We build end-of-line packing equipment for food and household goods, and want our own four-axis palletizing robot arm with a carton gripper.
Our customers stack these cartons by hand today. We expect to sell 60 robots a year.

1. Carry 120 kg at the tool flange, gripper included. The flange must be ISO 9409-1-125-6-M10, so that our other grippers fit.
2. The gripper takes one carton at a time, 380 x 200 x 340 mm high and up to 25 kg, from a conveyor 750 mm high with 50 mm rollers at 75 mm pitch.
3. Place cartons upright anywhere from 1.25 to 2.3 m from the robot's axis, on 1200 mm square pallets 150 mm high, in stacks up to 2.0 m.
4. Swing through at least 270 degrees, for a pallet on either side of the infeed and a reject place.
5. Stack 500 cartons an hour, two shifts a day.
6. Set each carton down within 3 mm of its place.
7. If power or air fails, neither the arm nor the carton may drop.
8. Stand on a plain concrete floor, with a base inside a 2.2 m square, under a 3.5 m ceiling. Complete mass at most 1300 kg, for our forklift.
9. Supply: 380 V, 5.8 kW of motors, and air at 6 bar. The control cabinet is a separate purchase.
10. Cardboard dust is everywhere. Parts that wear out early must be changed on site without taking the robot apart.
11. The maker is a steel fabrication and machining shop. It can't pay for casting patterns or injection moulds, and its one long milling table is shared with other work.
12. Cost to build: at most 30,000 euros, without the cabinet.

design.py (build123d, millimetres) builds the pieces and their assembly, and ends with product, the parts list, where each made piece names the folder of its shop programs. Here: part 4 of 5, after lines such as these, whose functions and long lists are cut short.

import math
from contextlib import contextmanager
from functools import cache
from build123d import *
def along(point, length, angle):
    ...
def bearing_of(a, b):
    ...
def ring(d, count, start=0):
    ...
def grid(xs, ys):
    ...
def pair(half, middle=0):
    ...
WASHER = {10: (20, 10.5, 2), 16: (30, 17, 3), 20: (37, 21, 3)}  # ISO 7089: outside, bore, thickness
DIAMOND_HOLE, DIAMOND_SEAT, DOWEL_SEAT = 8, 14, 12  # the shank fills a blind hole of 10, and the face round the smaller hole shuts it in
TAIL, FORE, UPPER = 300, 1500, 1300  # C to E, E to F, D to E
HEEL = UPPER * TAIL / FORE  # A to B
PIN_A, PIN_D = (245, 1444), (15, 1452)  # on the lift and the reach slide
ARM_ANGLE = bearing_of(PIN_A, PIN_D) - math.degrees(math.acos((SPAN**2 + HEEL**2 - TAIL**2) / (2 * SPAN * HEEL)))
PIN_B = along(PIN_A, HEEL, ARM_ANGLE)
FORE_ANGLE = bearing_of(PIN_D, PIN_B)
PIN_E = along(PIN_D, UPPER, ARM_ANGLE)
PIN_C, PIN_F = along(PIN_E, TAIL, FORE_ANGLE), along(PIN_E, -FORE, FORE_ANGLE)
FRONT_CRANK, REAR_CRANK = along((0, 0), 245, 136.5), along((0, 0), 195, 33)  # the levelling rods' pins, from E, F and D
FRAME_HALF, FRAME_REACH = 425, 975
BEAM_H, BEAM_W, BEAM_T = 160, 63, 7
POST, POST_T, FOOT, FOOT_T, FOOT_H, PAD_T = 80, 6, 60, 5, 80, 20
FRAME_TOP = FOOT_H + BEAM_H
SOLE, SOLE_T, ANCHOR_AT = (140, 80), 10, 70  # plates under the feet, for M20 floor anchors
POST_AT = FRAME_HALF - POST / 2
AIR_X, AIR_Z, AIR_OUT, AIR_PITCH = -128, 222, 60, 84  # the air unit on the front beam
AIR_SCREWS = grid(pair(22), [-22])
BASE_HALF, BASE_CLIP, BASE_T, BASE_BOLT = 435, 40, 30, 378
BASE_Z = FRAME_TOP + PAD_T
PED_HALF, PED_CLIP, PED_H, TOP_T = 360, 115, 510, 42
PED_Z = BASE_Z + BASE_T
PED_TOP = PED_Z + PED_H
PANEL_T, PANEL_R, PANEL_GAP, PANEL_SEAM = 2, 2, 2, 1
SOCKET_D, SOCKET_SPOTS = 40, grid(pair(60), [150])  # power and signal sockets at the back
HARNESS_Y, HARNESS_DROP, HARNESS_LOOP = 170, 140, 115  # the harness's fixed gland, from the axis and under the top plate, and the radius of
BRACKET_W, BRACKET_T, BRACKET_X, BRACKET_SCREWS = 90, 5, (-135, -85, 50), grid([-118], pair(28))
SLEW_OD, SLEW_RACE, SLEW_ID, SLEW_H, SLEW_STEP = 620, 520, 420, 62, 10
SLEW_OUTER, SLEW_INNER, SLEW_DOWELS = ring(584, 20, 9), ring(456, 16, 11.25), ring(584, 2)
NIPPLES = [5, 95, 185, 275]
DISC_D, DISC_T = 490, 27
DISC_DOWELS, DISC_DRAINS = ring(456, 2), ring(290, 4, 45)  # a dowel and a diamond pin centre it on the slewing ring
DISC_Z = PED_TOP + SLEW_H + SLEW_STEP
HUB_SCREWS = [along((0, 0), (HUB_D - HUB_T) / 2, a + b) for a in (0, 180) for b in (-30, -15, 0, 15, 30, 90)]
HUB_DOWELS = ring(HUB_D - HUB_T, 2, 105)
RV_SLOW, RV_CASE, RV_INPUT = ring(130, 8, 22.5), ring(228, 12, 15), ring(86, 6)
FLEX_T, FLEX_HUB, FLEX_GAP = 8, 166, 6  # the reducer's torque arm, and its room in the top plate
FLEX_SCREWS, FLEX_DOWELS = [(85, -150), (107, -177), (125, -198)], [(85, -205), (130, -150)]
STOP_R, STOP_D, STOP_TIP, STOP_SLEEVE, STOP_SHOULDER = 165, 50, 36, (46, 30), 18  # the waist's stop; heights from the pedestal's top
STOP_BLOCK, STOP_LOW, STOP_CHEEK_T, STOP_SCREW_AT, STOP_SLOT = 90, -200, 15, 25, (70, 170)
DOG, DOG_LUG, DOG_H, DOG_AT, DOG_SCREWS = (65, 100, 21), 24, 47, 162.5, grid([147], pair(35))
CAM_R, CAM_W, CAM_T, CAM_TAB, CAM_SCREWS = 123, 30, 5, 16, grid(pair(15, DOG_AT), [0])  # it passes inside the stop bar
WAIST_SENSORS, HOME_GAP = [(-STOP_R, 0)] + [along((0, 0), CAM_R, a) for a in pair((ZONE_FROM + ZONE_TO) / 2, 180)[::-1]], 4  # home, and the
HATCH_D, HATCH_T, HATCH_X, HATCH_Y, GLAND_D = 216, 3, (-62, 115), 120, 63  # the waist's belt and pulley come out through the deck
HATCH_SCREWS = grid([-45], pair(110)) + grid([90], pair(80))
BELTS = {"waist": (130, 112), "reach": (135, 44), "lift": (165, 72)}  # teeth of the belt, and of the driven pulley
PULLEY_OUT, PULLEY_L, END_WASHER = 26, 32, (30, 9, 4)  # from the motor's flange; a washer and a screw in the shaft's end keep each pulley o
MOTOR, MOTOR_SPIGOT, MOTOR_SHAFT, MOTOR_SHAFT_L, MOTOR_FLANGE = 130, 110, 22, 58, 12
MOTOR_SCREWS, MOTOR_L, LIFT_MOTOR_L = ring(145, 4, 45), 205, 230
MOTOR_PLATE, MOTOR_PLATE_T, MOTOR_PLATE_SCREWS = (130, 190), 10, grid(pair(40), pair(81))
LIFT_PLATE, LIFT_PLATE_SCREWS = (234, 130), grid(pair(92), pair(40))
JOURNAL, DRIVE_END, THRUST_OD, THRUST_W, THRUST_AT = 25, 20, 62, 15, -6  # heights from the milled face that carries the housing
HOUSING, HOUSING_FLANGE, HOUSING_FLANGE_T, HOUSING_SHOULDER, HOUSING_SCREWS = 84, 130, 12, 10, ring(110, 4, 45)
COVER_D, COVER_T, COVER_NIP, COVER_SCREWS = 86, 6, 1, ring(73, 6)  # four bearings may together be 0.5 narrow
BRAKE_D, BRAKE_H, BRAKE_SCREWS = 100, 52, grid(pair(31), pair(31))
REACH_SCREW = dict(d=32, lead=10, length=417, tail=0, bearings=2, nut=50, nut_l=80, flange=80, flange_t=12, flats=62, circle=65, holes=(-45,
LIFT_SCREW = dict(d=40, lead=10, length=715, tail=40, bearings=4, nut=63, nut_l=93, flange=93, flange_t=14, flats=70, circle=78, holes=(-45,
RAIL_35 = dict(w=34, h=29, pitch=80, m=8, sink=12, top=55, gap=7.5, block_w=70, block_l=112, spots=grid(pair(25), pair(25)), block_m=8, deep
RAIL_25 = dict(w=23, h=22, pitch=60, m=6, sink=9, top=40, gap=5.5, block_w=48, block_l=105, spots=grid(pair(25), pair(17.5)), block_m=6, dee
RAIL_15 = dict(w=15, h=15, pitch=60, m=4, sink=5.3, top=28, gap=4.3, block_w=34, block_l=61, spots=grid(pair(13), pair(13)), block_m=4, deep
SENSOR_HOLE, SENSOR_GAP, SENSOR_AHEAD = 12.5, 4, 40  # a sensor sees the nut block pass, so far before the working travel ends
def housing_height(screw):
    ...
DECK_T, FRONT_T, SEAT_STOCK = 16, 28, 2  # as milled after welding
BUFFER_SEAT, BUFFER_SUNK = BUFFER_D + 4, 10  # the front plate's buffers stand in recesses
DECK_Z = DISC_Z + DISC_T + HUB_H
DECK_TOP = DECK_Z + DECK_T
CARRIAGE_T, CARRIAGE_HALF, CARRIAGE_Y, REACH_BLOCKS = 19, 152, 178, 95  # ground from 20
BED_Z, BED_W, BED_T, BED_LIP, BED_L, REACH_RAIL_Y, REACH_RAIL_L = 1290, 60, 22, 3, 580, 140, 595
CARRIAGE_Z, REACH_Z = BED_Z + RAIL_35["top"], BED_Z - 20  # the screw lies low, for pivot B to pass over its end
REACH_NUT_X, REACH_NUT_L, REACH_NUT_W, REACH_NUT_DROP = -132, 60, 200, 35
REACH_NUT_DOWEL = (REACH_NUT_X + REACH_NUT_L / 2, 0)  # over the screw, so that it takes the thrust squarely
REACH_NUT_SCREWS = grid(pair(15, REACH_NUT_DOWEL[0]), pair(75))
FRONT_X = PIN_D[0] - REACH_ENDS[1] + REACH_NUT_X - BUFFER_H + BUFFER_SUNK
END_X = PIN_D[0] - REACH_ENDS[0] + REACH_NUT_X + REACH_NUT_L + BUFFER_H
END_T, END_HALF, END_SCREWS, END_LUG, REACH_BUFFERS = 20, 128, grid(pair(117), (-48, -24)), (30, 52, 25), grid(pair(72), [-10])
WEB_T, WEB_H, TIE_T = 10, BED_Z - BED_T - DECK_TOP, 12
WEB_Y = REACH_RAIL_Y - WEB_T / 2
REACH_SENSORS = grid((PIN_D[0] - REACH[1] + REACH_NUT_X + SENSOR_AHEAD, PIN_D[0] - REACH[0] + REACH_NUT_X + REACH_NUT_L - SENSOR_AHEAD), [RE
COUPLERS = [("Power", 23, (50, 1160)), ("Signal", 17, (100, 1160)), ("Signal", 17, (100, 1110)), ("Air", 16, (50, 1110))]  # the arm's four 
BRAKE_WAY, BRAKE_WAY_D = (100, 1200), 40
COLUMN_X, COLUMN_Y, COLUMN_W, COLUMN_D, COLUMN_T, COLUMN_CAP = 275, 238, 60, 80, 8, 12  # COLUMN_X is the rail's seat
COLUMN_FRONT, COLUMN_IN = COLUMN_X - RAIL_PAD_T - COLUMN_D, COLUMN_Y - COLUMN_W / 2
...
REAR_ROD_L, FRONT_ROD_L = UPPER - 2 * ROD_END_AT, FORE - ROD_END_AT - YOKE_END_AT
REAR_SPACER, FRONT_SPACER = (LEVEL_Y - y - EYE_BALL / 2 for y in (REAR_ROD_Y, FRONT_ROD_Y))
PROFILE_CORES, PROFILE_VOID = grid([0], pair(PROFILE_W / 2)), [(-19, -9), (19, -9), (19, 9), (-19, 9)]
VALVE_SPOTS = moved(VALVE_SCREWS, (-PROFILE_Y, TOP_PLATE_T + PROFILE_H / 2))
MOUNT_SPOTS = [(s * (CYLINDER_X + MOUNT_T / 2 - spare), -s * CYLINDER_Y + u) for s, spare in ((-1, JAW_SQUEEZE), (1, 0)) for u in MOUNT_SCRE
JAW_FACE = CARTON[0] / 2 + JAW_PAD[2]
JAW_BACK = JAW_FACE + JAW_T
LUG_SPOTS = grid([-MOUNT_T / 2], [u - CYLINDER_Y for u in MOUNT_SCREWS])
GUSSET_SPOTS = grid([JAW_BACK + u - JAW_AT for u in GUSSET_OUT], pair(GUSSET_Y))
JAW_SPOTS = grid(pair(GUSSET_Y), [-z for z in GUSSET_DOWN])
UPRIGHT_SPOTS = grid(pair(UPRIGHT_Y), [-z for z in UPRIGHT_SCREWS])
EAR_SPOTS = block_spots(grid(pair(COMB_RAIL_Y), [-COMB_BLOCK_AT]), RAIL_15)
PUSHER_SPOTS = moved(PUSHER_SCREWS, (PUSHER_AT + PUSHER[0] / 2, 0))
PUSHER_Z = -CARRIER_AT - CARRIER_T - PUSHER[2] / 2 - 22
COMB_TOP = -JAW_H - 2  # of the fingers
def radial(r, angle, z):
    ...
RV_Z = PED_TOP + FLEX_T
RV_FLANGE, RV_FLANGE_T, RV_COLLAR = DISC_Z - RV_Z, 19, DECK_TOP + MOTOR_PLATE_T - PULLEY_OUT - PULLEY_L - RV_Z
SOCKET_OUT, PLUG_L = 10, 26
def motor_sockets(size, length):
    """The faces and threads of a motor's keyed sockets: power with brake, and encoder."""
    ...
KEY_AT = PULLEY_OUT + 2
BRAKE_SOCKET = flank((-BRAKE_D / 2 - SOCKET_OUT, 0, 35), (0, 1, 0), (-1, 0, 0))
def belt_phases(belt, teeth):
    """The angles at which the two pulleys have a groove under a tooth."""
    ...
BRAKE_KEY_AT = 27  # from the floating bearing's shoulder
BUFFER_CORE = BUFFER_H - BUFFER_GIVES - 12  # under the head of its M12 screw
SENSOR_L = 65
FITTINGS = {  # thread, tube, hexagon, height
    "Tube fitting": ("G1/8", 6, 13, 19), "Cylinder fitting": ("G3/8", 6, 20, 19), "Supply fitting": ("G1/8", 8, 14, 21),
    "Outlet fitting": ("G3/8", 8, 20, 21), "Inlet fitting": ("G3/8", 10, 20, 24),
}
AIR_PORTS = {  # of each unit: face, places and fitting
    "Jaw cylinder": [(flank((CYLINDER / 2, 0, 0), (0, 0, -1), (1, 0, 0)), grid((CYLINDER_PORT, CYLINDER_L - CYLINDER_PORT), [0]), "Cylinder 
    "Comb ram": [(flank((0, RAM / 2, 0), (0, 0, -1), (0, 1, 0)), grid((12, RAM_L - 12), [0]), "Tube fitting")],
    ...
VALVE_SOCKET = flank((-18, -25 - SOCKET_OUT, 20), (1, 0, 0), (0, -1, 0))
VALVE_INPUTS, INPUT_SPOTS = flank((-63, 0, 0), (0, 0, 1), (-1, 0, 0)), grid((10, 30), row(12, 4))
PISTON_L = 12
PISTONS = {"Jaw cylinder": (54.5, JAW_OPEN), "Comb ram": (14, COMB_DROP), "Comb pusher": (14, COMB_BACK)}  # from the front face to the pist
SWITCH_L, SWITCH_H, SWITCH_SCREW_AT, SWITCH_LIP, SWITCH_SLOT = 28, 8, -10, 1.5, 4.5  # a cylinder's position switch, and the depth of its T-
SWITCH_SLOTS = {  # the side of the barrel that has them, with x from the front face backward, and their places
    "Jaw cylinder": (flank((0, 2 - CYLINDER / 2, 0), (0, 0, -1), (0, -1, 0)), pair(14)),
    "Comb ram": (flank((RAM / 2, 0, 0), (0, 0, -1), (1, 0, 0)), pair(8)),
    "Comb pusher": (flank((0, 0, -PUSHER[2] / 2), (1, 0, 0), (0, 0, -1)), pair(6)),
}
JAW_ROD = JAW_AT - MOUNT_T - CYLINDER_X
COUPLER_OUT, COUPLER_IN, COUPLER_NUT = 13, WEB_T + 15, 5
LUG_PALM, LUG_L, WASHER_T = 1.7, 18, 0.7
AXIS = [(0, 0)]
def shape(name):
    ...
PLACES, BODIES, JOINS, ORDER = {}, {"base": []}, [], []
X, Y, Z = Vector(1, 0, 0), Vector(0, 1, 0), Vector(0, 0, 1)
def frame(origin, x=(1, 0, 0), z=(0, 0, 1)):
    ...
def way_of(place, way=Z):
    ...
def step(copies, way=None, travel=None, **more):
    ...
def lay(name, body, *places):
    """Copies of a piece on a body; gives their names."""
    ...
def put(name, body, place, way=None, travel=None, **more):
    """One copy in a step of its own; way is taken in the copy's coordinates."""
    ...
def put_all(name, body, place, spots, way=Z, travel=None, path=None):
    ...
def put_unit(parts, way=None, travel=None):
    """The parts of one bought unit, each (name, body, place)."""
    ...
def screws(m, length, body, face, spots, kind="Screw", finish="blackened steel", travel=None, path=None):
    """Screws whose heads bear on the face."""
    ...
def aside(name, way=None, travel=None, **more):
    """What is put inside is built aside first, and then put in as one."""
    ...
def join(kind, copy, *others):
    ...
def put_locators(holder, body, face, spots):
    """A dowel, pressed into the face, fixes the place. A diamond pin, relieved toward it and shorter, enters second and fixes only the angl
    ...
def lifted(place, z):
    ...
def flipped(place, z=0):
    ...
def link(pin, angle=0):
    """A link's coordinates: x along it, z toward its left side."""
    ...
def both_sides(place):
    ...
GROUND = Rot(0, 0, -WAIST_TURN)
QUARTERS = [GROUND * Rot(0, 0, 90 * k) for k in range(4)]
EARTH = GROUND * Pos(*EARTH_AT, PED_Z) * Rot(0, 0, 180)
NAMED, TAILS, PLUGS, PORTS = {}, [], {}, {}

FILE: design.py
def build_floor_frame():
    """MAG fillet welds, 5 mm; the mitres are welded round and ground smooth."""
    middle, inner, posts = FOOT_H + BEAM_H / 2, FRAME_HALF - POST, []
    for k, q in enumerate(QUARTERS):
        posts.append(put("Frame post", "base", q * Pos(-POST_AT, -POST_AT, 0), k and Z))
        if k:
            join("weld", posts[-1], beam)
        beam = put("Inner beam" if k else "Air beam", "base", q * Pos(-inner, -FRAME_HALF, middle), Z)
        join("weld", beam, posts[-1], *posts[:k == 3])
    for k, q in enumerate(QUARTERS):
        left = put("Outer beam", "base", q * frame((-FRAME_HALF, -FRAME_HALF, middle), (0, -1, 0)), Z)
        right = put("Outer beam", "base", q * frame((FRAME_HALF, -FRAME_HALF, middle), (0, -1, 0), (0, 0, -1)), -Z)
        join("weld", left, posts[k])
        join("weld", right, posts[(k + 1) % 4])
        join("weld", put("End beam", "base", q * Pos(-FRAME_HALF, -FRAME_REACH, middle), Z), left, right)
        for side, s in ((left, -1), (right, 1)):
            spot = q * Pos(s * (FRAME_HALF - BEAM_W / 2), BEAM_W + FOOT - FRAME_REACH, 0)
            foot = put("Frame foot", "base", lifted(spot, SOLE_T), -Y)
            join("weld", foot, side, put("Sole plate", "base", spot * Rot(0, 0, 180 * (s > 0)), X, SOLE[0]))
        join("weld", put("Frame pad", "base", q * Pos(POST_AT, POST_AT, FRAME_TOP), Z), posts[(k + 2) % 4])


def put_fittings(key, unit, body, place):
    """The push-in fittings of an air unit, where its tubes start."""
    PORTS[key] = []
    for face, spots, name in AIR_PORTS[unit]:
        put_all(name, body, place * Location(face), spots, Z, 10)
        PORTS[key] += [place * Location(face) * Pos(*spot, FITTINGS[name][3]) for spot in spots]


def put_switches(key, unit, body, place, spare=0, turn=0):
    """One switch over the piston at each end of its work, slid along its slot until it answers and locked there. spare: stroke that is left unused; turn: 180 leads the cables forward."""
    (face, places), (front, stroke) = SWITCH_SLOTS[unit], PISTONS[unit]
    PLUGS[key] = []
    for x, y in zip((0, stroke - spare), places):
        seat = place * Location(face) * Pos(front + PISTON_L / 2 + x, y, 0) * Rot(0, 0, turn)
        put("Cylinder switch", body, seat, -X if turn else X, CYLINDER_L - front)
        put("Switch screw", body, seat * Pos(SWITCH_SCREW_AT, 0, SWITCH_H - SWITCH_SLOT), Z, SWITCH_H + 2)
        PLUGS[key].append(seat * frame((SWITCH_L / 2, 0, 1.8), Y, X))


def build_air_unit():
    place = GROUND * Pos(AIR_X, -FRAME_HALF, AIR_Z)
    put("Air unit", "base", place, -Y)
    put_fittings("air", "Air unit", "base", place)
    screws(6, 10, "base", place * Location(flank((0, -3, 0), (1, 0, 0), (0, -1, 0))), AIR_SCREWS, "Button screw")
    put_all("Air bowl", "base", place * Pos(0, -AIR_OUT, -24), grid(pair(AIR_PITCH / 2), [0]), -Z, 12)
    put("Air gauge", "base", place * Location(flank((-AIR_PITCH / 2, -AIR_OUT - 27, 0), (1, 0, 0), (0, -1, 0))), Z)


def put_sensor(body, face, stands_out, wall):
    """An inductive sensor through a wall, between its two nuts."""
    with aside(f"sensor {len(TAILS) + 1}", way_of(face, -Z), stands_out + wall + 2):
        put("Sensor", body, lifted(face, stands_out))
        put("Sensor nut", body, flipped(face, -wall), Z, SENSOR_L)
    put("Sensor nut", body, face, Z, stands_out + 2)
    TAILS.append(lifted(face, stands_out - SENSOR_L))


def build_pedestal():
    """MAG welds: fillets inside to both plates, butt welds at the clipped corners."""
    with aside("pedestal", Z):
        base, walls = put("Base plate", "base", GROUND * Pos(0, 0, BASE_Z)), []
        for q in QUARTERS:
            walls.append(put("Pedestal wall", "base", q * Pos(0, 0, PED_Z), Z))
            join("weld", walls[-1], base, *walls[-2:-1], *walls[:len(walls) == 4])
        head = GROUND * Pos(0, 0, PED_TOP)
        join("weld", put("Top plate", "base", lifted(head, -TOP_T), Z), *walls)
        stop = head * Pos(STOP_R, 0, STOP_LOW)
        block = put("Stop block", "base", stop, -Z)
        for x in (STOP_BLOCK / 2, -STOP_BLOCK / 2 - STOP_CHEEK_T):
            join("weld", put("Stop cheek", "base", stop * frame((x, 0, 0), Y, X), -Y, 170), block, "Top plate-1")
        with aside("stop bar", -Z, 260):
            bar = put("Stop bar", "base", stop)
            join("press", put("Stop sleeve", "base", lifted(stop, STOP_SHOULDER - STOP_LOW), Z), bar)
        screws(10, 35, "base", stop * frame((0, STOP_BLOCK / 2, STOP_SCREW_AT), X, Y), AXIS)
        for spot in WAIST_SENSORS:
            put_sensor("base", head * Pos(*spot), DISC_Z - DOG_H - CAM_T - HOME_GAP - PED_TOP, TOP_T)
        by_window = [[0, 0, 120], [round(v) for v in way_of(GROUND, 200 * Y)]]
        put("Earth lug", "base", EARTH, path=by_window)
        put("Toothed washer", "base", lifted(EARTH, LUG_PALM), path=by_window)
        screws(6, 12, "base", lifted(EARTH, LUG_PALM + WASHER_T), AXIS, "Button screw", path=by_window)
        put_locators("Top plate-1", "base", head, SLEW_DOWELS)
        join("press", "Top plate-1", *put_all("Dowel", "base", lifted(head, -16), FLEX_DOWELS))
        put("Flex plate", "base", head, Z)
        screws(10, 50, "base", flipped(head, -TOP_T), [(x, -y) for x, y in FLEX_SCREWS])
        roof = head * Pos(0, HARNESS_Y, -TOP_T)
        with aside("harness bracket", -Z, 60):
            put("Harness bracket", "base", roof * Rot(90, 0, 0))
            put("Harness gland", "base", lifted(roof, -HARNESS_DROP), Z)
            put("Gland nut", "base", flipped(roof, -HARNESS_DROP - BRACKET_T), Z)
        screws(8, 20, "base", flipped(roof, -BRACKET_T), BRACKET_SCREWS)
        put_unit([("Slewing outer ring", "base", head), ("Slewing inner ring", "turret", Pos(0, 0, PED_TOP))], Z)
        screws(16, 90, "base", lifted(head, SLEW_H), SLEW_OUTER)
        for a in NIPPLES:
            put("Grease nipple", "base", head * Location(radial(SLEW_OD / 2, a, SLEW_H / 2)), Z)
    bolts = grid(pair(BASE_BOLT), pair(BASE_BOLT))
    put_all("Washer M20", "base", GROUND * Pos(0, 0, PED_Z), bolts)
    screws(20, 55, "base", GROUND * Pos(0, 0, PED_Z + WASHER[20][2]), bolts)
    phase, dog = belt_phases(*BELTS["waist"])[1], flipped(Rot(0, 0, 180), DISC_Z)
    with aside("turntable", Z, 120):
        disc = put("Turntable", "turret", Pos(0, 0, DISC_Z))
        join("weld", put("Turntable hub", "turret", Pos(0, 0, DISC_Z + DISC_T), Z), disc)
        put_locators(disc, "turret", flipped(Pos(), DISC_Z), DISC_DOWELS)
        put_locators("Turntable hub-1", "turret", Pos(0, 0, DECK_Z), HUB_DOWELS)
        put_unit([("Waist reducer shaft", "base", lifted(head, FLEX_T)), ("Waist reducer case", "turret", Pos(0, 0, RV_Z)), ("Waist reducer input", "waist input", Pos(0, 0, RV_Z) * Rot(0, 0, phase))], -Z, 130)
        screws(10, 45, "turret", top(DISC_Z + DISC_T), RV_CASE)
        put("Stop dog", "turret", dog, Z)
        screws(16, 45, "turret", Rot(0, 0, 180) * Pos(0, 0, DISC_Z + DISC_T), DOG_SCREWS)
        put("Zone cam", "turret", lifted(dog, DOG_H), Z)
        screws(5, 16, "turret", lifted(dog, DOG_H + CAM_T), CAM_SCREWS, "Sunk screw")
    screws(12, 50, "turret", top(DISC_Z + DISC_T), SLEW_INNER)
    screws(12, 30, "base", flipped(head), RV_SLOW, path=[[0, 0, -300], [round(v) for v in way_of(GROUND, -500 * Y)]])
    wheel = Pos(0, 0, RV_Z + RV_COLLAR) * Rot(0, 0, phase)
    put("Waist pulley", "waist input", wheel, Z)
    screws(6, 25, "waist input", lifted(wheel, 12), RV_INPUT)


def put_pulley(name, body, place, shaft):
    copy = put(name, body, place, Z)
    put("Set screw", body, place * Location(radial(shaft / 2 + 8, 90, PULLEY_L / 2)), Z, 40)
    put("End washer", body, lifted(place, PULLEY_L), Z, 10)
    screws(8, 20, body, lifted(place, PULLEY_L + END_WASHER[2]), AXIS)
    return copy


def put_plugs(axis, body, case, size, length):
    faces = [case * Location(face) for face, _ in motor_sockets(size, length)]
    for name, face in zip(("Power plug", "Signal plug"), faces):
        put(name, body, face, Z, 10)
    PLUGS[axis] = [lifted(face, PLUG_L) for face in faces]

def build_motor(axis, kind, plate_name, face, toward, turn, way):
    """A motor on its slotted plate. face: its flange, with z toward the motor; toward: the angle at which the other pulley lies; turn: of its sockets."""
    spin, rotor, plate = face * Rot(0, 0, toward + belt_phases(*BELTS[axis])[0]), axis + " rotor", lifted(face, -MOTOR_PLATE_T)
    with aside(axis + " motor", way, 75 if axis == "waist" else 160):
        put(plate_name, "turret", plate)
        case = flipped(face * Rot(0, 0, turn))
        NAMED[axis + " motor"] = put_unit([(kind + " stator", "turret", case), (kind + " rotor", rotor, flipped(spin))], -Z)
        put_plugs(axis, "turret", case, MOTOR, LIFT_MOTOR_L if axis == "lift" else MOTOR_L)
        screws(8, 20, "turret", lifted(face, MOTOR_FLANGE), MOTOR_SCREWS)
        join("press", put("Shaft key", rotor, flipped(spin, -KEY_AT) * Pos(MOTOR_SHAFT / 2, 0, 0), X), NAMED[axis + " motor"][1])
        NAMED[axis + " pulley"] = put_pulley("Motor pulley", rotor, flipped(spin, -PULLEY_OUT), MOTOR_SHAFT)
    put(axis.title() + " belt", "turret", lifted(face, -PULLEY_OUT - PULLEY_L / 2) * Rot(0, 0, toward), in_place="wound")  # an endless belt, slipped on slack and tensioned in the plate's slots
    screws(8, 25, "turret", face if axis == "waist" else flipped(plate), LIFT_PLATE_SCREWS if axis == "lift" else MOTOR_PLATE_SCREWS)


def build_screw(axis, face, toward, nut, block_name, block, **way):
    """A ball screw with its nut and nut block, then its fixed bearings from the other side of the frame's milled face."""
    name, screw, body, carriage = axis.title(), (REACH_SCREW if axis == "reach" else LIFT_SCREW), axis + " screw", axis + " carriage"
    spin = NAMED[axis + " spin"] = face * Rot(0, 0, toward + belt_phases(*BELTS[axis])[1])
    with aside(body, **way):
        shaft, _ = put_unit([(name + " screw", body, spin), (name + " nut", carriage, nut)])
        put(block_name, carriage, block, -Z, nut.position.Z - face.position.Z + 120 if axis == "lift" else 420)
        screws(8, 25, carriage, lifted(nut, screw["flange_t"]), nut_spots(screw))
    with aside(axis + " housing", way_of(face, -Z), housing_height(screw) + 60):
        put(name + " bearing housing", "turret", face)
        for z in range(THRUST_AT + (screw["bearings"] - 1) * THRUST_W, THRUST_AT - 1, -THRUST_W):  # push fits: the cover clamps the outer rings, the lock nut the inner ones
            put_unit([("Thrust bearing outer ring", "turret", lifted(face, z)), ("Thrust bearing inner ring", body, lifted(face, z))], -Z, z + 30)
        put("Bearing cover", "turret", flipped(face, THRUST_AT), Z)
        screws(5, 16, "turret", flipped(face, THRUST_AT - COVER_H), COVER_SCREWS, "Sunk screw")
    screws(10, 25, "turret", flipped(face, -HOUSING_FLANGE_T), HOUSING_SCREWS)
    put("Bearing lock nut", body, flipped(face, THRUST_AT), Z)
    join("press", put("Shaft key", body, flipped(spin, -KEY_AT) * Pos(DRIVE_END / 2, 0, 0), X, 10), shaft)
    NAMED[axis + " wheel"] = put_pulley(name + " pulley", body, flipped(spin, -PULLEY_OUT), DRIVE_END)


def put_buffers(face, spots):
    buffers = put_all("Buffer", "turret", face, spots, Z, 5)
    screws(12, 30, "turret", lifted(face, BUFFER_CORE), spots, travel=60)
    return buffers[0]


def put_floating_bearing(axis, face, length):
    body = axis + " screw"
    _, inner = put_unit([("Floating bearing outer ring", "turret", lifted(face, length)), ("Floating bearing inner ring", body, lifted(face, length))], Z, 25)
    join("press", inner, axis.title() + " screw-1")
    join("snap", put("Circlip", body, lifted(face, length + 15.05), Z, 50), axis.title() + " screw-1")


def put_rail(name, rail, length, body, place, screw_l, blocks, way=X, turn=0, path=None):
    """blocks: (body, place along the rail), in the order in which they are slid on; turn: 180 puts their nipples on the other side; path: of the screws."""
    put(name + " rail", body, place, Z, 6)
    screws(rail["m"], screw_l, body, lifted(place, rail["h"] - rail["sink"]), rail_spots(rail, length), path=path)
    for carried, x in blocks:
        put(name + " block", carried, place * Pos(x, 0, 0) * Rot(0, 0, turn), -way if turn else way, length / 2 - x * way.X + rail["block_l"] / 2 + 2)


def build_turret_frame():
    """MAG fillet welds, 6 mm; stress relieved, and then the seats of rails, housings and motors are milled in one fixture.
    The beds are welded through to the front plate; the bevels that are ground on their ends for it are left undrawn"""
    deck = put("Deck", "turret", Pos(0, 0, DECK_Z))
    front = put("Front plate", "turret", frame((FRONT_X - FRONT_T, 0, REACH_Z), Y, X), Y)
    join("weld", front, deck)
    for s in (-1, 1):
        web = put("Side web" if s > 0 else "Coupler web", "turret", frame((FRONT_X, s * REACH_RAIL_Y + WEB_T / 2, DECK_TOP), X, -Y), Y)
        join("weld", web, deck, front)
        join("weld", put("End lug", "turret", frame((END_X - END_LUG[2] / 2, s * WEB_Y, REACH_Z), -s * Y, -s * X), X), web)
        middle = Pos(COLUMN_FRONT + COLUMN_D / 2, s * COLUMN_Y, DECK_TOP)
        column = put("Column", "turret", middle, Z)
        join("weld", column, deck)
        join("weld", put("Rail pad", "turret", frame((COLUMN_X, s * COLUMN_Y, DECK_TOP), Z, X), Z), column)
        tie = put("Column tie", "turret", frame((COLUMN_FRONT - TIE_T * (s > 0), s * (WEB_Y + WEB_T), DECK_TOP), s * Y, s * X), Y)
        bed = put("Rail bed", "turret", frame((FRONT_X + BED_L / 2, s * REACH_RAIL_Y, BED_Z), -s * X), Z)
        join("weld", tie, deck, web, column)
        join("weld", bed, web, front, tie)
        level = DECK_TOP + WEB_H
        brace = put("Column brace", "turret", frame((COLUMN_FRONT, s * COLUMN_IN, level + TIE_T * (s < 0)), X, s * Z), -X)
        join("weld", brace, bed, tie, column)
        join("weld", put("Column gusset", "turret", frame((COLUMN_FRONT, s * (COLUMN_IN + COLUMN_T + TIE_T / 2) + TIE_T / 2, level + TIE_T), X, -Y), -X), brace, column)
        join("weld", put("Column cap", "turret", lifted(middle, COLUMN_H), Z), column)
        for k, (x, z) in enumerate(HANGERS):
            root = COLUMN_Y + COLUMN_W / 2 if k else WEB_Y + WEB_T
            join("weld", put("Short outrigger" if k else "Long outrigger", "turret", frame((x, s * root, z), s * Y), X), column if k else web)
    join("weld", put("Sensor tab", "turret", frame((COLUMN_FRONT - TIE_T, LIFT_SENSOR_Y, TOP_SENSOR_Z), Y, X), -Z), column)
    join("weld", put("Steady shelf", "turret", Pos(0, 0, STEADY_Z), -Y), column)


def put_bearing(face, seat, housing, outer, inner):
    """A taper roller bearing whose cup's back lies at seat above the face, then its spacer and seal."""
    cup, _ = put_unit([("Taper cup", outer, lifted(face, seat)), ("Taper cone", inner, lifted(face, seat))], Z, 32)
    seal = put("Pivot seal", outer, lifted(face, seat + TAPER_T + 2), Z, 10)
    join("press", housing, cup, seal)
    put("Seal spacer", inner, lifted(face, seat + TAPER_T), Z, 13)


def fill_boss(place, boss, outer, inner):
    put_bearing(place, TAPER_AT, boss, outer, inner)
    put("Preload sleeve", inner, place, -Z, 110)
    put_bearing(flipped(place), TAPER_AT, boss, outer, inner)


def put_shims(place, body, way, at=TUBE / 2 - SHIM_T):
    """Slid in between the spacers and the fork, which the boss enters with their thickness to spare."""
    step(lay("Shim", body, *[lifted(side, at) for side in both_sides(place)]), way, 150)


def put_pin(place, body, name="Pivot pin", half=FORK, capped=True):
    put(name, body, lifted(place, -half), -Z, 2 * half + 2)
    put("Pin nipple", body, flipped(place, -half - PIN_HEAD_T), Z, 8)
    if capped:
        put("Pin cap", body, lifted(place, half), Z, 5)
        screws(8, 30, body, lifted(place, half + PIN_HEAD_T + 1), AXIS, "Sunk screw")


LIFT_FACE, REACH_FACE = Pos(*LIFT_AT, DECK_Z), frame((FRONT_X - FRONT_T, 0, REACH_Z), Y, X)


def build_turret():
    """The lift's drive goes in before the turret is set on its hub, while its bearing housing and pulleys can be reached from under the deck."""
    with aside("turret", Z, 150):
        build_turret_frame()
        for x, z in REACH_SENSORS:
            put_sensor("turret", frame((x, WEB_Y, z), X, -Y), WEB_Y - REACH_NUT_W / 2 - SENSOR_GAP, WEB_T)
        for z in (LOW_SENSOR_Z, TOP_SENSOR_Z):
            put_sensor("turret", frame((COLUMN_FRONT, LIFT_SENSOR_Y, z), Y, X), 2 * LIFT_AT[0] - SLIDE_X - SENSOR_GAP - COLUMN_FRONT, TIE_T)
        toward = bearing_of(LIFT_MOTOR, LIFT_AT)
        build_screw("lift", LIFT_FACE, toward, Pos(*LIFT_AT, PIN_A[1] + LIFT_NUT_TOP), "Lift nut block", Pos(*LIFT_AT, PIN_A[1]), way=Z, travel=1000)
        build_motor("lift", "Servo 2000", "Lift motor plate", Pos(*LIFT_MOTOR, DECK_Z), toward, -90, Y)
    for between_webs in (True, False):
        spots = [(x, y) for x, y in HUB_SCREWS if (abs(y) < WEB_Y) == between_webs]
        screws(10, 35, "turret", top(DECK_TOP), spots, "Sunk screw", travel=COLUMN_H + 100 if between_webs else None)
    build_motor("waist", "Servo 1500", "Motor plate", Pos(*WAIST_MOTOR, DECK_TOP + MOTOR_PLATE_T), 0, 90, Z)
    hatch = Pos(0, 0, DECK_TOP)
    by_the_back = [[0, 0, 100], [480, 0, 0]]
    with aside("hatch", path=by_the_back):
        put("Belt hatch", "turret", hatch)
        put("Harness gland", "turret", lifted(hatch, HATCH_T), Z)
        put("Gland nut", "turret", flipped(hatch), Z)
    screws(6, 12, "turret", lifted(hatch, HATCH_T), HATCH_SCREWS, "Button screw", path=by_the_back)
    PLUGS["arm"] = []
    for kind, _, (x, z) in COUPLERS:
        face = frame((x, -WEB_Y - WEB_T, z), X, -Y)
        put(kind + " coupler", "turret", face, Z)
        put(kind + " coupler nut", "turret", flipped(face, -WEB_T), path=[[0, 110, 0], [0, 0, COLUMN_H]])
        ends = flipped(face, -COUPLER_IN), lifted(face, COUPLER_OUT)
        if kind != "Air":
            for end in ends:
                put(kind + " plug", "turret", end, Z, 10)
        PLUGS["arm"].append([lifted(end, PLUG_L * (kind != "Air")) for end in ends])
    board = frame((BOARD_AT[0], WEB_Y + WEB_T, BOARD_AT[1]), -X, Y)
    put_all("Standoff", "turret", board, BOARD_HOLES, Z, 10)
    put("Sensor board", "turret", lifted(board, 10), Z, 20)
    screws(3, 6, "turret", lifted(board, 11.6), BOARD_HOLES)


def build_reach_drive():
    for s in (-1, 1):
        middle = FRONT_X + BED_L / 2
        put_rail("Reach", RAIL_35, REACH_RAIL_L, "turret", Pos(middle, s * REACH_RAIL_Y, BED_Z), 30, [("reach carriage", x - middle) for x in pair(REACH_BLOCKS, PIN_D[0])[::-1]], -X, 180 * (s < 0), [[0, 0, 50], [-BED_L - 50, 0, 0]])
    front = put_buffers(lifted(REACH_FACE, FRONT_T - BUFFER_SUNK), REACH_BUFFERS)
    block = frame((PIN_D[0] + REACH_NUT_X, 0, REACH_Z), Y, X)
    build_screw("reach", REACH_FACE, bearing_of(REACH_MOTOR, (0, 0)), lifted(block, REACH_NUT_L), "Reach nut block", block, path=[[90, 0, 0], [0, 0, 200]])
    build_motor("reach", "Servo 1500", "Motor plate", REACH_FACE * Pos(*REACH_MOTOR), bearing_of(REACH_MOTOR, (0, 0)), 0, -Y)
    end = frame((END_X, 0, REACH_Z), Y, X)
    with aside("end plate", X, 400):
        put("End plate", "turret", end)
        NAMED["reach stops"] = put_buffers(end * Rot(0, 180, 0), REACH_BUFFERS), front
    put_all("Washer M10", "turret", lifted(end, END_T), END_SCREWS)
    screws(10, 45, "turret", lifted(end, END_T + WASHER[10][2]), END_SCREWS)
    put_floating_bearing("reach", REACH_FACE, REACH_SCREW["length"])


def build_lift_guides():
    for s in (-1, 1):
        put_rail("Lift", RAIL_35, LIFT_RAIL_L, "turret", frame((COLUMN_X, s * COLUMN_Y, LIFT_RAIL_Z), Z, X), 30, [("lift carriage", PIN_A[1] + z - LIFT_RAIL_Z) for z in LIFT_BLOCKS], X, 180 * (s > 0))
    put("Screw steady", "turret", Pos(0, 0, STEADY_Z), Z, 200)
    put_all("Washer M10", "turret", Pos(0, 0, STEADY_Z + STEADY_T), STEADY_SCREWS)
    screws(10, 45, "turret", top(STEADY_Z + STEADY_T + WASHER[10][2]), STEADY_SCREWS)
    put_floating_bearing("lift", LIFT_FACE, LIFT_SCREW["length"])
    spin, brake = NAMED["lift spin"], Pos(*LIFT_AT, STEADY_Z + STEADY_T)  # this brake holds the screw itself, so no load hangs on the belt alone
    join("press", put("Shaft key", "lift screw", spin * Pos(DRIVE_END / 2, 0, LIFT_SCREW["length"] + BRAKE_KEY_AT), X, 10), "Lift screw-1")
    put_unit([("Lift brake", "turret", brake), ("Lift brake hub", "lift screw", lifted(spin, STEADY_Z + STEADY_T - DECK_Z))], Z, 200)
    screws(5, 65, "turret", lifted(brake, BRAKE_H), BRAKE_SCREWS)
    put("Signal plug", "turret", brake * Location(BRAKE_SOCKET), Z, 10)
    PLUGS["brake"] = lifted(brake * Location(BRAKE_SOCKET), PLUG_L)
    for y in pair(COLUMN_Y):
        with aside(f"lift stop {y:+}", X, 100):
            stop = put("Lift stop", "turret", Pos(COLUMN_X, y, LIFT_STOP_Z))
            join("press", put("Dowel", "turret", frame((COLUMN_X + 14, y, LIFT_STOP_Z + LIFT_STOP_DOWEL), Y, -X), Z), stop)
            upper = put_buffers(flipped(Pos(STOP_X, y, LIFT_STOP_Z)), AXIS)
        screws(12, 100, "turret", frame((COLUMN_X + LIFT_STOP[0], y, LIFT_STOP_Z), Y, X), grid([0], LIFT_STOP_SCREWS))
    NAMED["lift stops"] = upper, put_buffers(Pos(0, 0, DECK_TOP), LOW_BUFFERS)


def build_reach_carriage():
    body, plate = "reach carriage", Pos(PIN_D[0], 0, CARRIAGE_Z)
    join("press", "Reach nut block-1", put("Dowel", body, plate * Pos(*REACH_NUT_DOWEL, -DOWEL_SEAT), Z))
    with aside(body, path=[[0, 0, 30], [-250, 0, 0], [0, 0, 600]]):
        put("Reach carriage", body, plate)
        for s in (-1, 1):
            put_locators("Reach carriage-1", body, lifted(plate, CARRIAGE_T), grid(LUG_DOWELS[::-s], [s * LUG_MIDDLE]))
        for side in (link(PIN_D), link(PIN_D) * Rot(0, 180, 0)):
            lug = put("Foot lug", body, lifted(side, LUG_Y), Y)
            put("Lug nipple", body, lifted(side, LUG_Y) * Location(LUG_NIPPLE), Z, 8)
            put("Seal spacer", "front arm", lifted(side, FORK + SHIM_T), Z)
            put_bearing(side, LUG_SEAT, lug, body, "front arm")
        screws(12, 25, body, flipped(plate, 13), grid(LUG_SCREWS, pair(LUG_MIDDLE)))
        put("Rod horn", body, lifted(link(PIN_D), LEVEL_Y), Y)
        screws(8, 25, body, flipped(plate, 9), grid(HORN_SCREWS, [HORN_Y]))
        build_rear_rod()
        put("Cable clip", body, plate * Pos(*CLIP_AT, CARRIAGE_T), Z)
        screws(6, 12, body, lifted(plate, CARRIAGE_T + CLIP_T), [CLIP_AT], "Button screw")
    screws(8, 30, body, lifted(plate, CARRIAGE_T), block_spots(REACH_BLOCK_AT, RAIL_35), travel=230)
    screws(10, 25, body, lifted(plate, CARRIAGE_T - 11), REACH_NUT_SCREWS)


def weld_fork(body, name, place, tube):
    """A TIG butt weld through the tube's wall onto the spigot, ground flush; the pins' bores are cut in line afterwards."""
    join("weld", put(name, body, place, -X), tube)


def weld_rear_arm(foot):
    """The heel's laps have TIG welds of 8 mm in their grooves and across both ends; the tube's end is dressed with the plug's weld."""
    tube = put("Rear arm tube", "rear arm", foot * Pos(HEEL_SLOT, 0, 0))
    join("weld", put("Tube plug", "rear arm", foot * frame((HEEL_SLOT, 0, 0), Y, X), -Z), tube)
    for side in both_sides(foot):
        join("weld", put("Heel cheek", "rear arm", lifted(side, TUBE / 2), Z), tube)
    weld_fork("rear arm", "Arm fork", foot * Pos(UPPER + HEEL, 0, 0) * Rot(0, 0, 180), tube)


def weld_front_arm(foot):
    tube = put("Front arm tube", "front arm", foot * Pos(TAIL_CHEEK + FORK_STUB, 0, 0))
    weld_fork("front arm", "Arm fork", foot, tube)
    weld_fork("front arm", "Elbow fork", foot * Pos(UPPER, 0, 0) * Rot(0, 0, 180), tube)


def build_arms():
    plate = frame((SLIDE_X, 0, PIN_A[1]), Y, X)
    with aside("rear arm", way_of(link(PIN_A, ARM_ANGLE), X), 700):
        weld_rear_arm(link(PIN_A, ARM_ANGLE))
        with aside("tongue", X):
            fill_boss(link(PIN_A), put("Lift tongue", "lift carriage", link(PIN_A)), "lift carriage", "rear arm")
            put_locators("Lift tongue-1", "lift carriage", plate, TONGUE_DOWELS)
        put_shims(link(PIN_A), "rear arm", -X)
        put_pin(flipped(link(PIN_A)), "rear arm")
        short = link(PIN_D, FORE_ANGLE)
        with aside("short link", way_of(link(PIN_A, ARM_ANGLE), Y)):
            side = put("Link side", "short link", lifted(short, -FORE_W / 2))
            bosses = [put("Pivot boss", "short link", short * Pos(x, 0, 0), Z) for x in (0, TAIL)]
            join("weld", side, *bosses)
            join("weld", put("Link side", "short link", lifted(short, BOSS_IN / 2), Z), *bosses)
            fill_boss(link(PIN_D), bosses[0], "short link", "front arm")
            fill_boss(link(PIN_B), bosses[1], "short link", "rear arm")
        put_shims(link(PIN_B), "rear arm", X)
        put_pin(flipped(link(PIN_B)), "rear arm")
    put_locators("Lift nut block-1", "lift carriage", plate, moved(LIFT_NUT_DOWELS, (LIFT_AT[1], 0)))
    put("Lift carriage", "lift carriage", plate, Z)
    for m, length, spots in ((8, 30, block_spots(LIFT_BLOCK_AT, RAIL_35)), (12, 45, TONGUE_SCREWS), (10, 35, moved(LIFT_NUT_SCREWS, (LIFT_AT[1], 0)))):
        screws(m, length, "lift carriage", lifted(plate, CARRIAGE_T), spots)

    with aside("front arm", way_of(link(PIN_D, ARM_ANGLE + 30), X), 500):
        weld_front_arm(link(PIN_D, ARM_ANGLE))
    put_shims(link(PIN_D), "front arm", -X)
    put_shims(link(PIN_D), "front arm", -X, FORK)  # these two set the lugs' bearings, whatever the fork's width
    put_pin(link(PIN_D), "front arm", "Foot pin", FOOT_PIN)

    fore = link(PIN_F, FORE_ANGLE)
    with aside("forearm", way_of(fore, Y), 400):  # TIG corner welds, ground flush
        sides = [put("Forearm side", "forearm", lifted(fore, -FORE_W / 2))]
        bosses = [put("Pivot boss", "forearm", fore * Pos(x, 0, 0), Z) for x in (0, FORE, FORE + TAIL)]
        strips = [put(name, "forearm", lifted(fore, -BOSS_IN / 2), Z) for name in ("Forearm back", "Forearm belly")]
        sides.append(put("Forearm side", "forearm", lifted(fore, BOSS_IN / 2), Z))
        for side in sides:
            join("weld", side, *bosses, *strips)
        for boss, pin, inner in zip(bosses, (PIN_F, PIN_E, PIN_C), ("wrist", "front arm", "rear arm")):
            fill_boss(link(pin), boss, "forearm", inner)
    put_shims(link(PIN_C), "rear arm", Z)
    put_pin(link(PIN_C), "rear arm")
    put_shims(link(PIN_E), "front arm", Z)
    put_pin(link(PIN_E), "front arm", "Elbow pin", capped=False)


TOOL = Pos(*TOOL_AT)


def build_wrist():
    with aside("wrist", way_of(link(PIN_F, FORE_ANGLE), -X), 200):
        put("Wrist floor", "wrist", lifted(TOOL, FLOOR_Z))
        gear = lifted(TOOL, GEAR_Z)
        NAMED["wrist reducer"] = put_unit([("Wrist reducer case", "wrist", gear), ("Wrist reducer output", "tool", gear), ("Wrist reducer input", "wrist rotor", gear)], Z)
        screws(6, 25, "wrist", flipped(TOOL, FLOOR_Z + NECK_SPIGOT[1]), GEAR_SCREWS)
        with aside("neck", -Z):
            neck = put("Wrist neck", "wrist", TOOL)
            put_unit([("Wrist bearing outer ring", "wrist", lifted(TOOL, CROSS_Z)), ("Wrist bearing inner ring", "tool", lifted(TOOL, CROSS_Z))], -Z)
            screws(5, 20, "wrist", flipped(TOOL, CROSS_Z + 5.5), CROSS_OUTER)
            join("press", put("Wrist seal", "wrist", flipped(TOOL, NECK_Z + WRIST_SEAL[2]), Z), neck)
            put("Wrist flange", "tool", TOOL, -Z)
            screws(5, 30, "tool", flipped(TOOL, TOOL_T + ISO_DEEP + 6), CROSS_INNER)
        screws(6, 45, "wrist", lifted(TOOL, FLOOR_Z + FLOOR_T - 6), NECK_SCREWS)
        join("clamp", put("Locking bush", "tool", lifted(TOOL, LOCK_Z), -Z, 80), "Wrist reducer output-1", "Wrist flange-1")
        motor = flipped(gear, GEAR_L)
        with aside("wrist motor", Z):
            NAMED["wrist motor"] = put_unit([("Servo 750 stator", "wrist", motor * Rot(0, 0, 90)), ("Servo 750 rotor", "wrist rotor", motor)])
            join("press", put("Shaft key", "wrist rotor", motor * Pos(9.5, 0, 8), X), "Servo 750 rotor-1")
        put_plugs("wrist", "wrist", motor * Rot(0, 0, 90), SMALL_MOTOR, SMALL_MOTOR_L)
        screws(5, 20, "wrist", lifted(gear, GEAR_L + 8), SMALL_SCREWS)
        for name, s in (("Left wrist side", 1), ("Right wrist side", -1)):
            put_locators("Wrist floor-1", "wrist", TOOL * frame((0, -s * TUBE / 2, FLOOR_Z + WRIST_DOWEL_Z), X, -s * Y), grid(WRIST_DOWELS[::-1], [0]))
            put(name, "wrist", lifted(link(PIN_F), TUBE / 2 if s > 0 else -FORK), s * Z)
            screws(8, 30, "wrist", TOOL * frame((0, -s * (FORK - 9), FLOOR_Z + WRIST_SCREW_Z), X, -s * Y), grid(WRIST_SCREWS, [0]))
        front = TOOL * frame((-FLOOR_L / 2, 0, FLOOR_Z), -Y, -X)
        put("Wrist front", "wrist", front, Z)
        screws(6, 20, "wrist", lifted(front, WRIST_FRONT_T), FRONT_SCREWS)
        put_all("Cable clip", "wrist", lifted(front, WRIST_FRONT_T) * Rot(0, 0, 90), [(y, -x) for x, y in WRIST_CLIPS])
        screws(6, 10, "wrist", lifted(front, WRIST_FRONT_T + CLIP_T), WRIST_CLIPS, "Button screw")
    put_shims(link(PIN_F), "wrist", X)
    put_pin(link(PIN_F), "wrist")


def plus(a, b):
    return a[0] + b[0], a[1] + b[1]


PIN_P, PIN_G, PIN_Q, PIN_R = plus(PIN_E, FRONT_CRANK), plus(PIN_F, FRONT_CRANK), plus(PIN_E, REAR_CRANK), plus(PIN_D, REAR_CRANK)
REAR_ROD, FRONT_ROD = lifted(link(PIN_R, ARM_ANGLE), REAR_ROD_Y), lifted(link(PIN_G, FORE_ANGLE), FRONT_ROD_Y)
CROWN = (PIN_E[0] + 55, -108, PIN_P[1] + 45)  # of the cables' arch over the elbow
REAR_TIES, FRONT_TIES = (330, 700, 1010, 1180), (230, 500, 640, 960, 1310)


def weld_rod(body, name, line, start, length):
    """TIG welds round both collars; a jam nut goes on each stud."""
    tube = put(name, body, line * frame((start, 0, 0), Y, X))
    ends = line * frame((start, 0, 0), Y, -X), line * frame((start + length, 0, 0), Y, X)
    for end in ends:
        join("weld", put("Rod stud", body, end, Z), tube)
    for end in ends:
        put("Jam nut", body, lifted(end, COLLAR + STUD_OUT - JAM_T), Z)


def put_rod_pin(pin, body, name, plate, spacer):
    face = flipped(link(pin), LEVEL_Y + plate)
    put(name, body, face, -Z)
    put("Rod pin nut", body, lifted(face, plate + spacer + EYE_BALL), Z, 11)


def build_rear_rod():
    with aside("rear rod", way_of(REAR_ROD, X), 150):
        weld_rod("rear rod", "Rear rod", REAR_ROD, ROD_END_AT, REAR_ROD_L)
        for place, body in ((REAR_ROD, "reach carriage"), (REAR_ROD * Pos(UPPER, 0, 0) * Rot(0, 0, 180), "level plate")):
            put_unit([("Rod end", "rear rod", place), ("Rod end ball", body, place)], -X)
        for x in REAR_TIES:
            join("tie", put("Cable tie", "rear rod", REAR_ROD * frame((x, 0, 0), -Y, X), in_place="tied"), "Rear rod-1")
        put("Rod spacer", "reach carriage", flipped(link(PIN_R), LEVEL_Y), -Z)
    put_rod_pin(PIN_R, "reach carriage", "Rod pin", HORN_T, REAR_SPACER)


def build_levelling():
    elbow = link(PIN_E)
    put("Elbow spacer", "front arm", lifted(elbow, FORK), Z)
    put("Rod spacer", "level plate", flipped(link(PIN_Q), LEVEL_Y), -Z)
    with aside("front rod", way_of(FRONT_ROD, X), 150):
        weld_rod("front rod", "Front rod", FRONT_ROD, YOKE_END_AT, FRONT_ROD_L)
        place = FRONT_ROD * Pos(FORE, 0, 0) * Rot(0, 0, 180)
        put_unit([("Rod end", "front rod", place), ("Rod end ball", "level plate", place)], -X)
        yoke = put("Yoke", "front rod", link(PIN_G, FORE_ANGLE) * Rot(-90, 0, 0), -X)
        for side in both_sides(link(PIN_G)):
            join("press", put("Yoke bush", "front rod", lifted(side, YOKE_Y + YOKE_LEG), Z), yoke)
        for x in FRONT_TIES:
            join("tie", put("Cable tie", "front rod", FRONT_ROD * frame((x, 0, 0), Y, X), in_place="tied"), "Front rod-1")
        put("Long rod spacer", "level plate", flipped(link(PIN_P), LEVEL_Y), -Z)
    for side in both_sides(link(PIN_G)):
        put("Yoke pin", "wrist", flipped(side, YOKE_HEAD_AT), -Z)
        put("Washer M16", "wrist", flipped(side, TUBE / 2), Z, 14)
        put("Rod pin nut", "wrist", flipped(side, TUBE / 2 - WASHER[16][2]), Z, 11)
    with aside("level plate", -Y):
        hub = put("Level hub", "level plate", lifted(elbow, LEVEL_HUB_Y))
        for z in (FORK + LEVEL_SPACER, LEVEL_Y - LEVEL_BEARING):
            place = lifted(elbow, z)
            if z > FORK + LEVEL_SPACER:
                put("Elbow spacer", "front arm", lifted(place, -LEVEL_SPACER), Z)
            join("press", put_unit([("Level bearing outer ring", "level plate", place), ("Level bearing inner ring", "front arm", place)], Z)[0], hub)
        put("Level plate", "level plate", lifted(elbow, LEVEL_Y), Z)
        put("Level cover", "level plate", lifted(elbow, LEVEL_Y + LEVEL_T), Z)
        screws(6, 45, "level plate", lifted(elbow, LEVEL_Y + LEVEL_T + LEVEL_CAP_T), LEVEL_SCREWS, "Sunk screw", "zinc steel")
    put("Elbow cap", "front arm", lifted(elbow, LEVEL_Y), Z)
    screws(8, 50, "front arm", lifted(elbow, LEVEL_Y + LEVEL_T + LEVEL_CAP_T), AXIS, "Sunk screw")
    put_rod_pin(PIN_Q, "level plate", "Middle rod pin", LEVEL_T, REAR_SPACER)
    put_rod_pin(PIN_P, "level plate", "Long rod pin", LEVEL_T, FRONT_SPACER)
    put("Bundle tie", "level plate", frame(CROWN, Z, X), in_place="tied")

def build_comb(jaw):
    """jaw: x from the rear jaw's back, y up from its top, z across."""
    plate = TOOL * frame((JAW_FACE, 0, JAW_TOP), Y, X)
    for y in pair(UPRIGHT_Y):
        put("Jaw upright", "rear jaw", TOOL * Pos(JAW_BACK, y, JAW_TOP - UPRIGHT_TOP), X)
    screws(6, 25, "rear jaw", flipped(plate), [(x, -y) for x, y in UPRIGHT_SPOTS], "Sunk screw", "zinc steel")
    for y in pair(COMB_RAIL_Y):
        put_rail("Comb", RAIL_15, COMB_RAIL_L, "rear jaw", TOOL * frame((JAW_BACK, y, JAW_TOP - COMB_RAIL_AT), -Z, X), 16, [("comb carrier", COMB_BLOCK_AT - COMB_RAIL_AT)])
    with aside("comb", X):
        put("Comb carrier", "comb carrier", jaw)
        pusher = TOOL * Pos(JAW_BACK + PUSHER_AT, 0, JAW_TOP + PUSHER_Z)
        put_unit([("Comb pusher", "comb carrier", pusher), ("Comb pusher slide", "comb", pusher)], -Z)
        put_fittings("pusher", "Comb pusher", "comb carrier", pusher)
        put_switches("pusher", "Comb pusher", "comb carrier", pusher)
        screws(6, 16, "comb carrier", TOOL * Pos(JAW_BACK, 0, JAW_TOP - CARRIER_AT), PUSHER_SPOTS)
        put("Comb", "comb", jaw, -X)
        screws(6, 16, "comb", TOOL * frame((JAW_BACK + COMB_X - COMB_T, 0, JAW_TOP + PUSHER_Z), Y, -X), PUSHER_PLATE, "Button screw", "zinc steel")
    screws(4, 10, "comb carrier", lifted(plate, JAW_T + RAIL_15["top"] + CARRIER_T), EAR_SPOTS)
    shelf = TOOL * Pos(JAW_BACK, 0, JAW_TOP - UPRIGHT_TOP)
    with aside("ram", X):
        put("Ram shelf", "rear jaw", shelf)
        ram = flipped(shelf * Pos(RAM_X, 0, 0), SHELF_T)
        put_unit([("Comb ram", "rear jaw", ram), ("Comb ram rod", "comb carrier", ram)], -Z)
        put_fittings("ram", "Comb ram", "rear jaw", ram)
        put_switches("ram", "Comb ram", "rear jaw", ram)
        screws(6, 20, "rear jaw", flipped(shelf * Pos(RAM_X, 0, 0)), RAM_SCREWS)
    screws(8, 25, "rear jaw", lifted(shelf, SHELF_T), grid([UPRIGHT[0] * 2 / 3], pair(UPRIGHT_Y)))
    screws(10, 20, "comb carrier", flipped(TOOL * Pos(JAW_BACK + RAM_X, 0, JAW_TOP - CARRIER_AT - CARRIER_T)), AXIS)


def build_clamp():
    sides = (("rear jaw", TOOL), ("front jaw", TOOL * Rot(0, 0, 180)))
    with aside("clamp", -Z):
        put("Clamp plate", "tool", TOOL)
        for body, side in sides:
            rod = side * frame((CYLINDER_X, -CYLINDER_Y, CYLINDER_Z), Y, X)
            spare = JAW_SQUEEZE * (body == "front jaw")
            mount = lifted(rod, -spare)
            with aside(body + " cylinder", -Z):
                put("Cylinder mount", "tool", mount)
                NAMED[body] = put_unit([("Jaw cylinder", "tool", mount), ("Jaw cylinder rod", body, rod)], -Z)
                put_fittings(body, "Jaw cylinder", "tool", mount)
                put_switches(body, "Jaw cylinder", "tool", mount, spare, 180 * (body == "rear jaw"))
                screws(8, 35, "tool", lifted(mount, MOUNT_T), CYLINDER_SCREWS)
                put("Jaw lug", body, lifted(rod, JAW_ROD), Z)
                put("Jaw rod nut", body, lifted(rod, JAW_ROD + MOUNT_T), Z)
        screws(8, 25, "tool", TOOL, MOUNT_SPOTS, "Sunk screw", "zinc steel")
        put("Tool disc", "tool", TOOL, Z)
        join("press", put("Tool pin", "tool", TOOL * Pos(*ISO_DOWEL, TOOL_T - DIAMOND_SEAT), Z), "Tool disc-1")  # relieved toward the pilot, which alone centres the tool
        screws(6, 30, "tool", lifted(TOOL, TOOL_T), TOOL_SCREWS)
        for y in pair(PROFILE_Y):
            with aside(f"profile {y:+.0f}", -Z):
                put("Clamp profile", "tool", TOOL * frame((0, y, -TOP_PLATE_T - PROFILE_H / 2), Y, X))
                put_all("Slot nut M8", "tool", lifted(TOOL, -TOP_PLATE_T), [p for p in PROFILE_SCREWS if p[1] == y], X, PROFILE_L)
                rail = flipped(TOOL * Pos(0, y, 0), -TOP_PLATE_T - PROFILE_H)
                put_all("Slot nut M6", "tool", rail, rail_spots(RAIL_25, JAW_RAIL_L), X, PROFILE_L)
                put_rail("Jaw", RAIL_25, JAW_RAIL_L, "tool", rail, 25, [("front jaw", -JAW_AT), ("rear jaw", JAW_AT)])
        screws(8, 20, "tool", TOOL, PROFILE_SCREWS, "Bright screw", "zinc steel")
        for x, y in grid(pair(1), pair(PROFILE_Y)):
            end = TOOL * frame((x * PROFILE_L / 2, y, -TOP_PLATE_T - PROFILE_H / 2), x * Y, x * X)
            if x > 0 and y > 0:
                with aside("valves", X):
                    put("Valve plate", "tool", end)
                    island = flipped(end * Pos(*[sum(v) / 2 for v in zip(*VALVE_SPOTS)]))
                    put("Valve island", "tool", island, Z)
                    put_fittings("valves", "Valve island", "tool", island)
                    put("Signal plug", "tool", island * Location(VALVE_SOCKET), Z, 10)
                    PLUGS["valves"], PLUGS["inputs"] = lifted(island * Location(VALVE_SOCKET), PLUG_L), island * Location(VALVE_INPUTS)
                    screws(5, 12, "tool", lifted(end, END_CAP_T), VALVE_SPOTS, "Button screw", "zinc steel")
            else:
                put("Profile cap", "tool", end, Z)
            screws(8, 20, "tool", lifted(end, END_CAP_T), PROFILE_CORES, "Button screw", "zinc steel")
        for body, side in sides:
            beam = side * Pos(JAW_AT, 0, BEAM_Z)
            with aside(body + " beam", -Z):
                put("Jaw beam", body, beam)
                for y in pair(GUSSET_Y):
                    put("Jaw gusset", body, side * frame((JAW_BACK, y, JAW_TOP), X, -Y), -Y)
                screws(6, 30, body, beam, GUSSET_SPOTS)
            screws(6, 25, body, flipped(beam, -JAW_BEAM_T), block_spots(grid([0], pair(PROFILE_Y)), RAIL_25))
            screws(8, 35, body, flipped(beam, -JAW_BEAM_T), [(x, -y) for x, y in LUG_SPOTS])
            plate = side * frame((JAW_FACE, 0, JAW_TOP), Y, X)
            with aside(body, way_of(side, -X), 60):
                jaw = put(body.capitalize(), body, plate)
                if body == "rear jaw":
                    build_comb(TOOL * frame((JAW_BACK, 0, JAW_TOP), X, -Y))
                join("glue", put("Jaw pad", body, lifted(plate, -JAW_PAD[2]), -Z), jaw)
            screws(6, 25, body, flipped(plate), [(x, -y) for x, y in JAW_SPOTS], "Sunk screw", "zinc steel")
    screws(10, 35, "tool", flipped(TOOL), ISO_SCREWS, path=[[0, 0, -200], [0, 400, 0]])
    put("Carton", "tool", lifted(TOOL, JAW_TOP + COMB_TOP), Y)


def close_covers():
    for name, s in (("Left shell", -1), ("Right shell", 1)):
        with aside(name.lower(), path=[[0, 0, 25], [0, s * 500, 0]]):
            shell = put(name, "turret", Pos(0, 0, SHELL_Z))
            for x, z in HANGERS:
                join("glue", put("Shell hanger", "turret", frame((x, s * (SHELL_HALF - SHELL_T), z), -s * X), Y), shell)
            screws(8, 25, "turret", top(HANGERS[2][1] + HANGER_T), [(HANGERS[2][0], s * HANGER_Y)])  # its shank is the peg that the shell hangs on
        for x, z in HANGERS[:2]:
            screws(8, 20, "turret", under(z - ARM_T), [(x, -s * HANGER_Y)], travel=z - SHELL_Z + 55)
    for k, q in enumerate(QUARTERS):
        place = q * Pos(0, 0, PED_Z)
        if k == 2:
            with aside("socket panel", way_of(place, -Y), 400):
                put("Socket panel", "base", place)
                for name, spot in zip(("Power socket", "Signal socket"), SOCKET_SPOTS):
                    face = place * Location(side_faces(0)[0][0]) * Pos(*spot)
                    put(name, "base", face, Z)
                    put("Socket nut", "base", flipped(face, -PANEL_T), Z)
        else:
            put("Panel", "base", place, -Y, 400)
        for face, spots in side_faces(0):
            screws(6, 12, "base", place * Location(face), spots, "Button screw")


def build_all():
    for build in (build_floor_frame, build_pedestal, build_turret, build_reach_drive, build_lift_guides, build_reach_carriage, build_arms, build_wrist, build_levelling, build_clamp, close_covers, build_air_unit):
        build()


def copies(name):
    return [place * shape(name) for place in PLACES[name]]


# ================================================================ cables and hoses
BLACK_CABLE, BLUE_TUBE, ORANGE_HOSE = "black rubber", "#2b7fe0 plastic", "#f0702c plastic"
WRIST_LOOP = 55  # the radius of the loop that gives the wrist motor's cables their slack for the whole swing of the front rod
PIPE_SEATS = ring(31, 9) + ring(9.4, 3, 270)  # twelve lines side by side in the reducer's pipe


def via(place, *points):
    return [(place * Pos(*p)).position for p in points]


def out_of(face, length=14, spot=(0, 0)):
    return via(face, (*spot, 0), (*spot, length))


def ways_of(points):
    chords = [(b - a).normalized() for a, b in zip(points, points[1:])]
    return [(a + b).normalized() for a, b in zip(chords[:1] + chords, chords + chords[-1:])]


def on(body, *points):
    return [(body, Vector(p)) for p in points]


def cable(d, finish, way):
    rounded = lambda v, digits: [round(c, digits) for c in v]
    return {"d": d, "finish": finish, "through": [[body, rounded(p, 1), rounded(t, 3)] for (body, p), t in zip(way, ways_of([p for _, p in way]))]}


def strand(way, angle, r=5.8):
    """One line of a bundle that follows the way."""
    side, line = X, []
    for (body, p), t in zip(way, ways_of([p for _, p in way])):
        side = (side - t * side.dot(t)).normalized()
        line.append((body, p + side.rotate(Axis((0, 0, 0), t), angle) * r))
    return line


def spiral(way, r, turns):
    """A coiled hose round the way, six points to a turn."""
    path = Spline(*[p for _, p in way])
    core = [(way[0][0], path @ (k / (6 * turns))) for k in range(6 * turns + 1)]
    return [strand(core, 60 * k, r)[k] for k in range(len(core))]


def up_the_pipe(seat):
    """Up behind the sockets and down through the fixed gland; from there it hangs free in a loop, and twists over 1.1 m up to the turret's gland."""
    gland, low, arch = PED_TOP - TOP_T - HARNESS_DROP, PED_Z + HARNESS_LOOP + 20, 58
    loop = [along((HARNESS_Y / 2, low), HARNESS_LOOP, 180 + 30 * k) for k in range(7)]
    over = [along((HARNESS_Y + arch, gland + 30), arch, 180 - 45 * k) for k in range(5)]
    line = [(0, DECK_TOP - 20), (0, PED_TOP + 100), (0, PED_TOP - 20), (0, PED_TOP - 60), (-12, 600), *loop, (HARNESS_Y + 12, 510), (HARNESS_Y, gland - 50), (HARNESS_Y, gland - 15), *over, (HARNESS_Y + 2 * arch, gland - 20)]
    way = on("turret", (0, 0, DECK_TOP + 24), (0, 0, DECK_TOP)) + on("base", *via(GROUND, *[(0, *p) for p in line]))
    return strand(way, -bearing_of((0, 0), PIPE_SEATS[seat]), math.hypot(*PIPE_SEATS[seat]))[::-1]


def from_socket(which, spot, seat=None):
    """From the power (0) or the signal socket (1), and on through the harness if it has a seat there."""
    x, z = -SOCKET_SPOTS[which][0] + spot[0], PED_Z + SOCKET_SPOTS[which][1] + spot[1]
    if seat is None:
        return on("base", *via(GROUND, (x, PED_HALF - 22, z), (x, PED_HALF - 70, z)))
    return on("base", *via(GROUND, (x, PED_HALF - 22, z), (x, PED_HALF - 32, z), (0.92 * x, PED_HALF - 62, z + 14), (0.62 * x, PED_HALF - 76, z + 55))) + up_the_pipe(seat)


def to_board(spot, *points):
    x, z, y = BOARD_AT[0] - spot[0], BOARD_AT[1] + spot[1], WEB_Y + WEB_T + 11.6
    return on("turret", *points, (x, y + 14, z), (x, y, z))


def into(face, length=14):
    return out_of(face, length)[::-1]


def motor_cables():
    ways = {  # the seat in the pipe and the way through the turret, for power and for encoder
        "waist": [(0, [(26, 0, 1085), (26, 0, 1125), (10, 0, 1153)]), (1, [(36, 18, 1110), (36, 10, 1165), (12, 1, 1197)])],
        "reach": [(5, [(-30, -32, 1085), (-75, -92, 1118), (-190, -98, 1112), (-244, -128, 1094), (-252, -165, 1052), (-251, -198, 1028), (-250, -226, 1040)]),
                  (6, [(-18, -45, 1075), (-75, -108, 1090), (-170, -108, 1086), (-214, -135, 1078), (-214, -170, 1050), (-211, -202, 1034), (-209, -227, 1044)])],
        "lift": [(3, [(-24, 42, 1082), (-80, 100, 1100), (-190, 108, 1105), (-245, 145, 1120), (-235, 225, 1145), (-160, 260, 1155)]),
                 (11, [(-8, 30, 1095), (-75, 92, 1128), (-175, 100, 1140), (-222, 145, 1160), (-208, 222, 1190), (-150, 260, 1200)])],
    }
    lines = [cable((10, 7)[k], BLACK_CABLE, from_socket(k, (ring(17, 4), ring(24, 7))[k][n], seat) + on("turret", *points, *into(PLUGS[axis][k])))
             for n, axis in enumerate(ways) for k, (seat, points) in enumerate(ways[axis])]
    x, z = BRAKE_WAY
    brake = [(15, 45, 1095), (70, 85, 1175), (x, 122, z), (x, 158, z), (112, 218, 1222), (130, 252, 1300), (135, 246, 1600), (128, 200, 1715), (150, 156, 1755)]
    return lines + [cable(7, BLACK_CABLE, from_socket(1, ring(24, 7)[6], 2) + on("turret", *brake, *into(PLUGS["brake"])))]
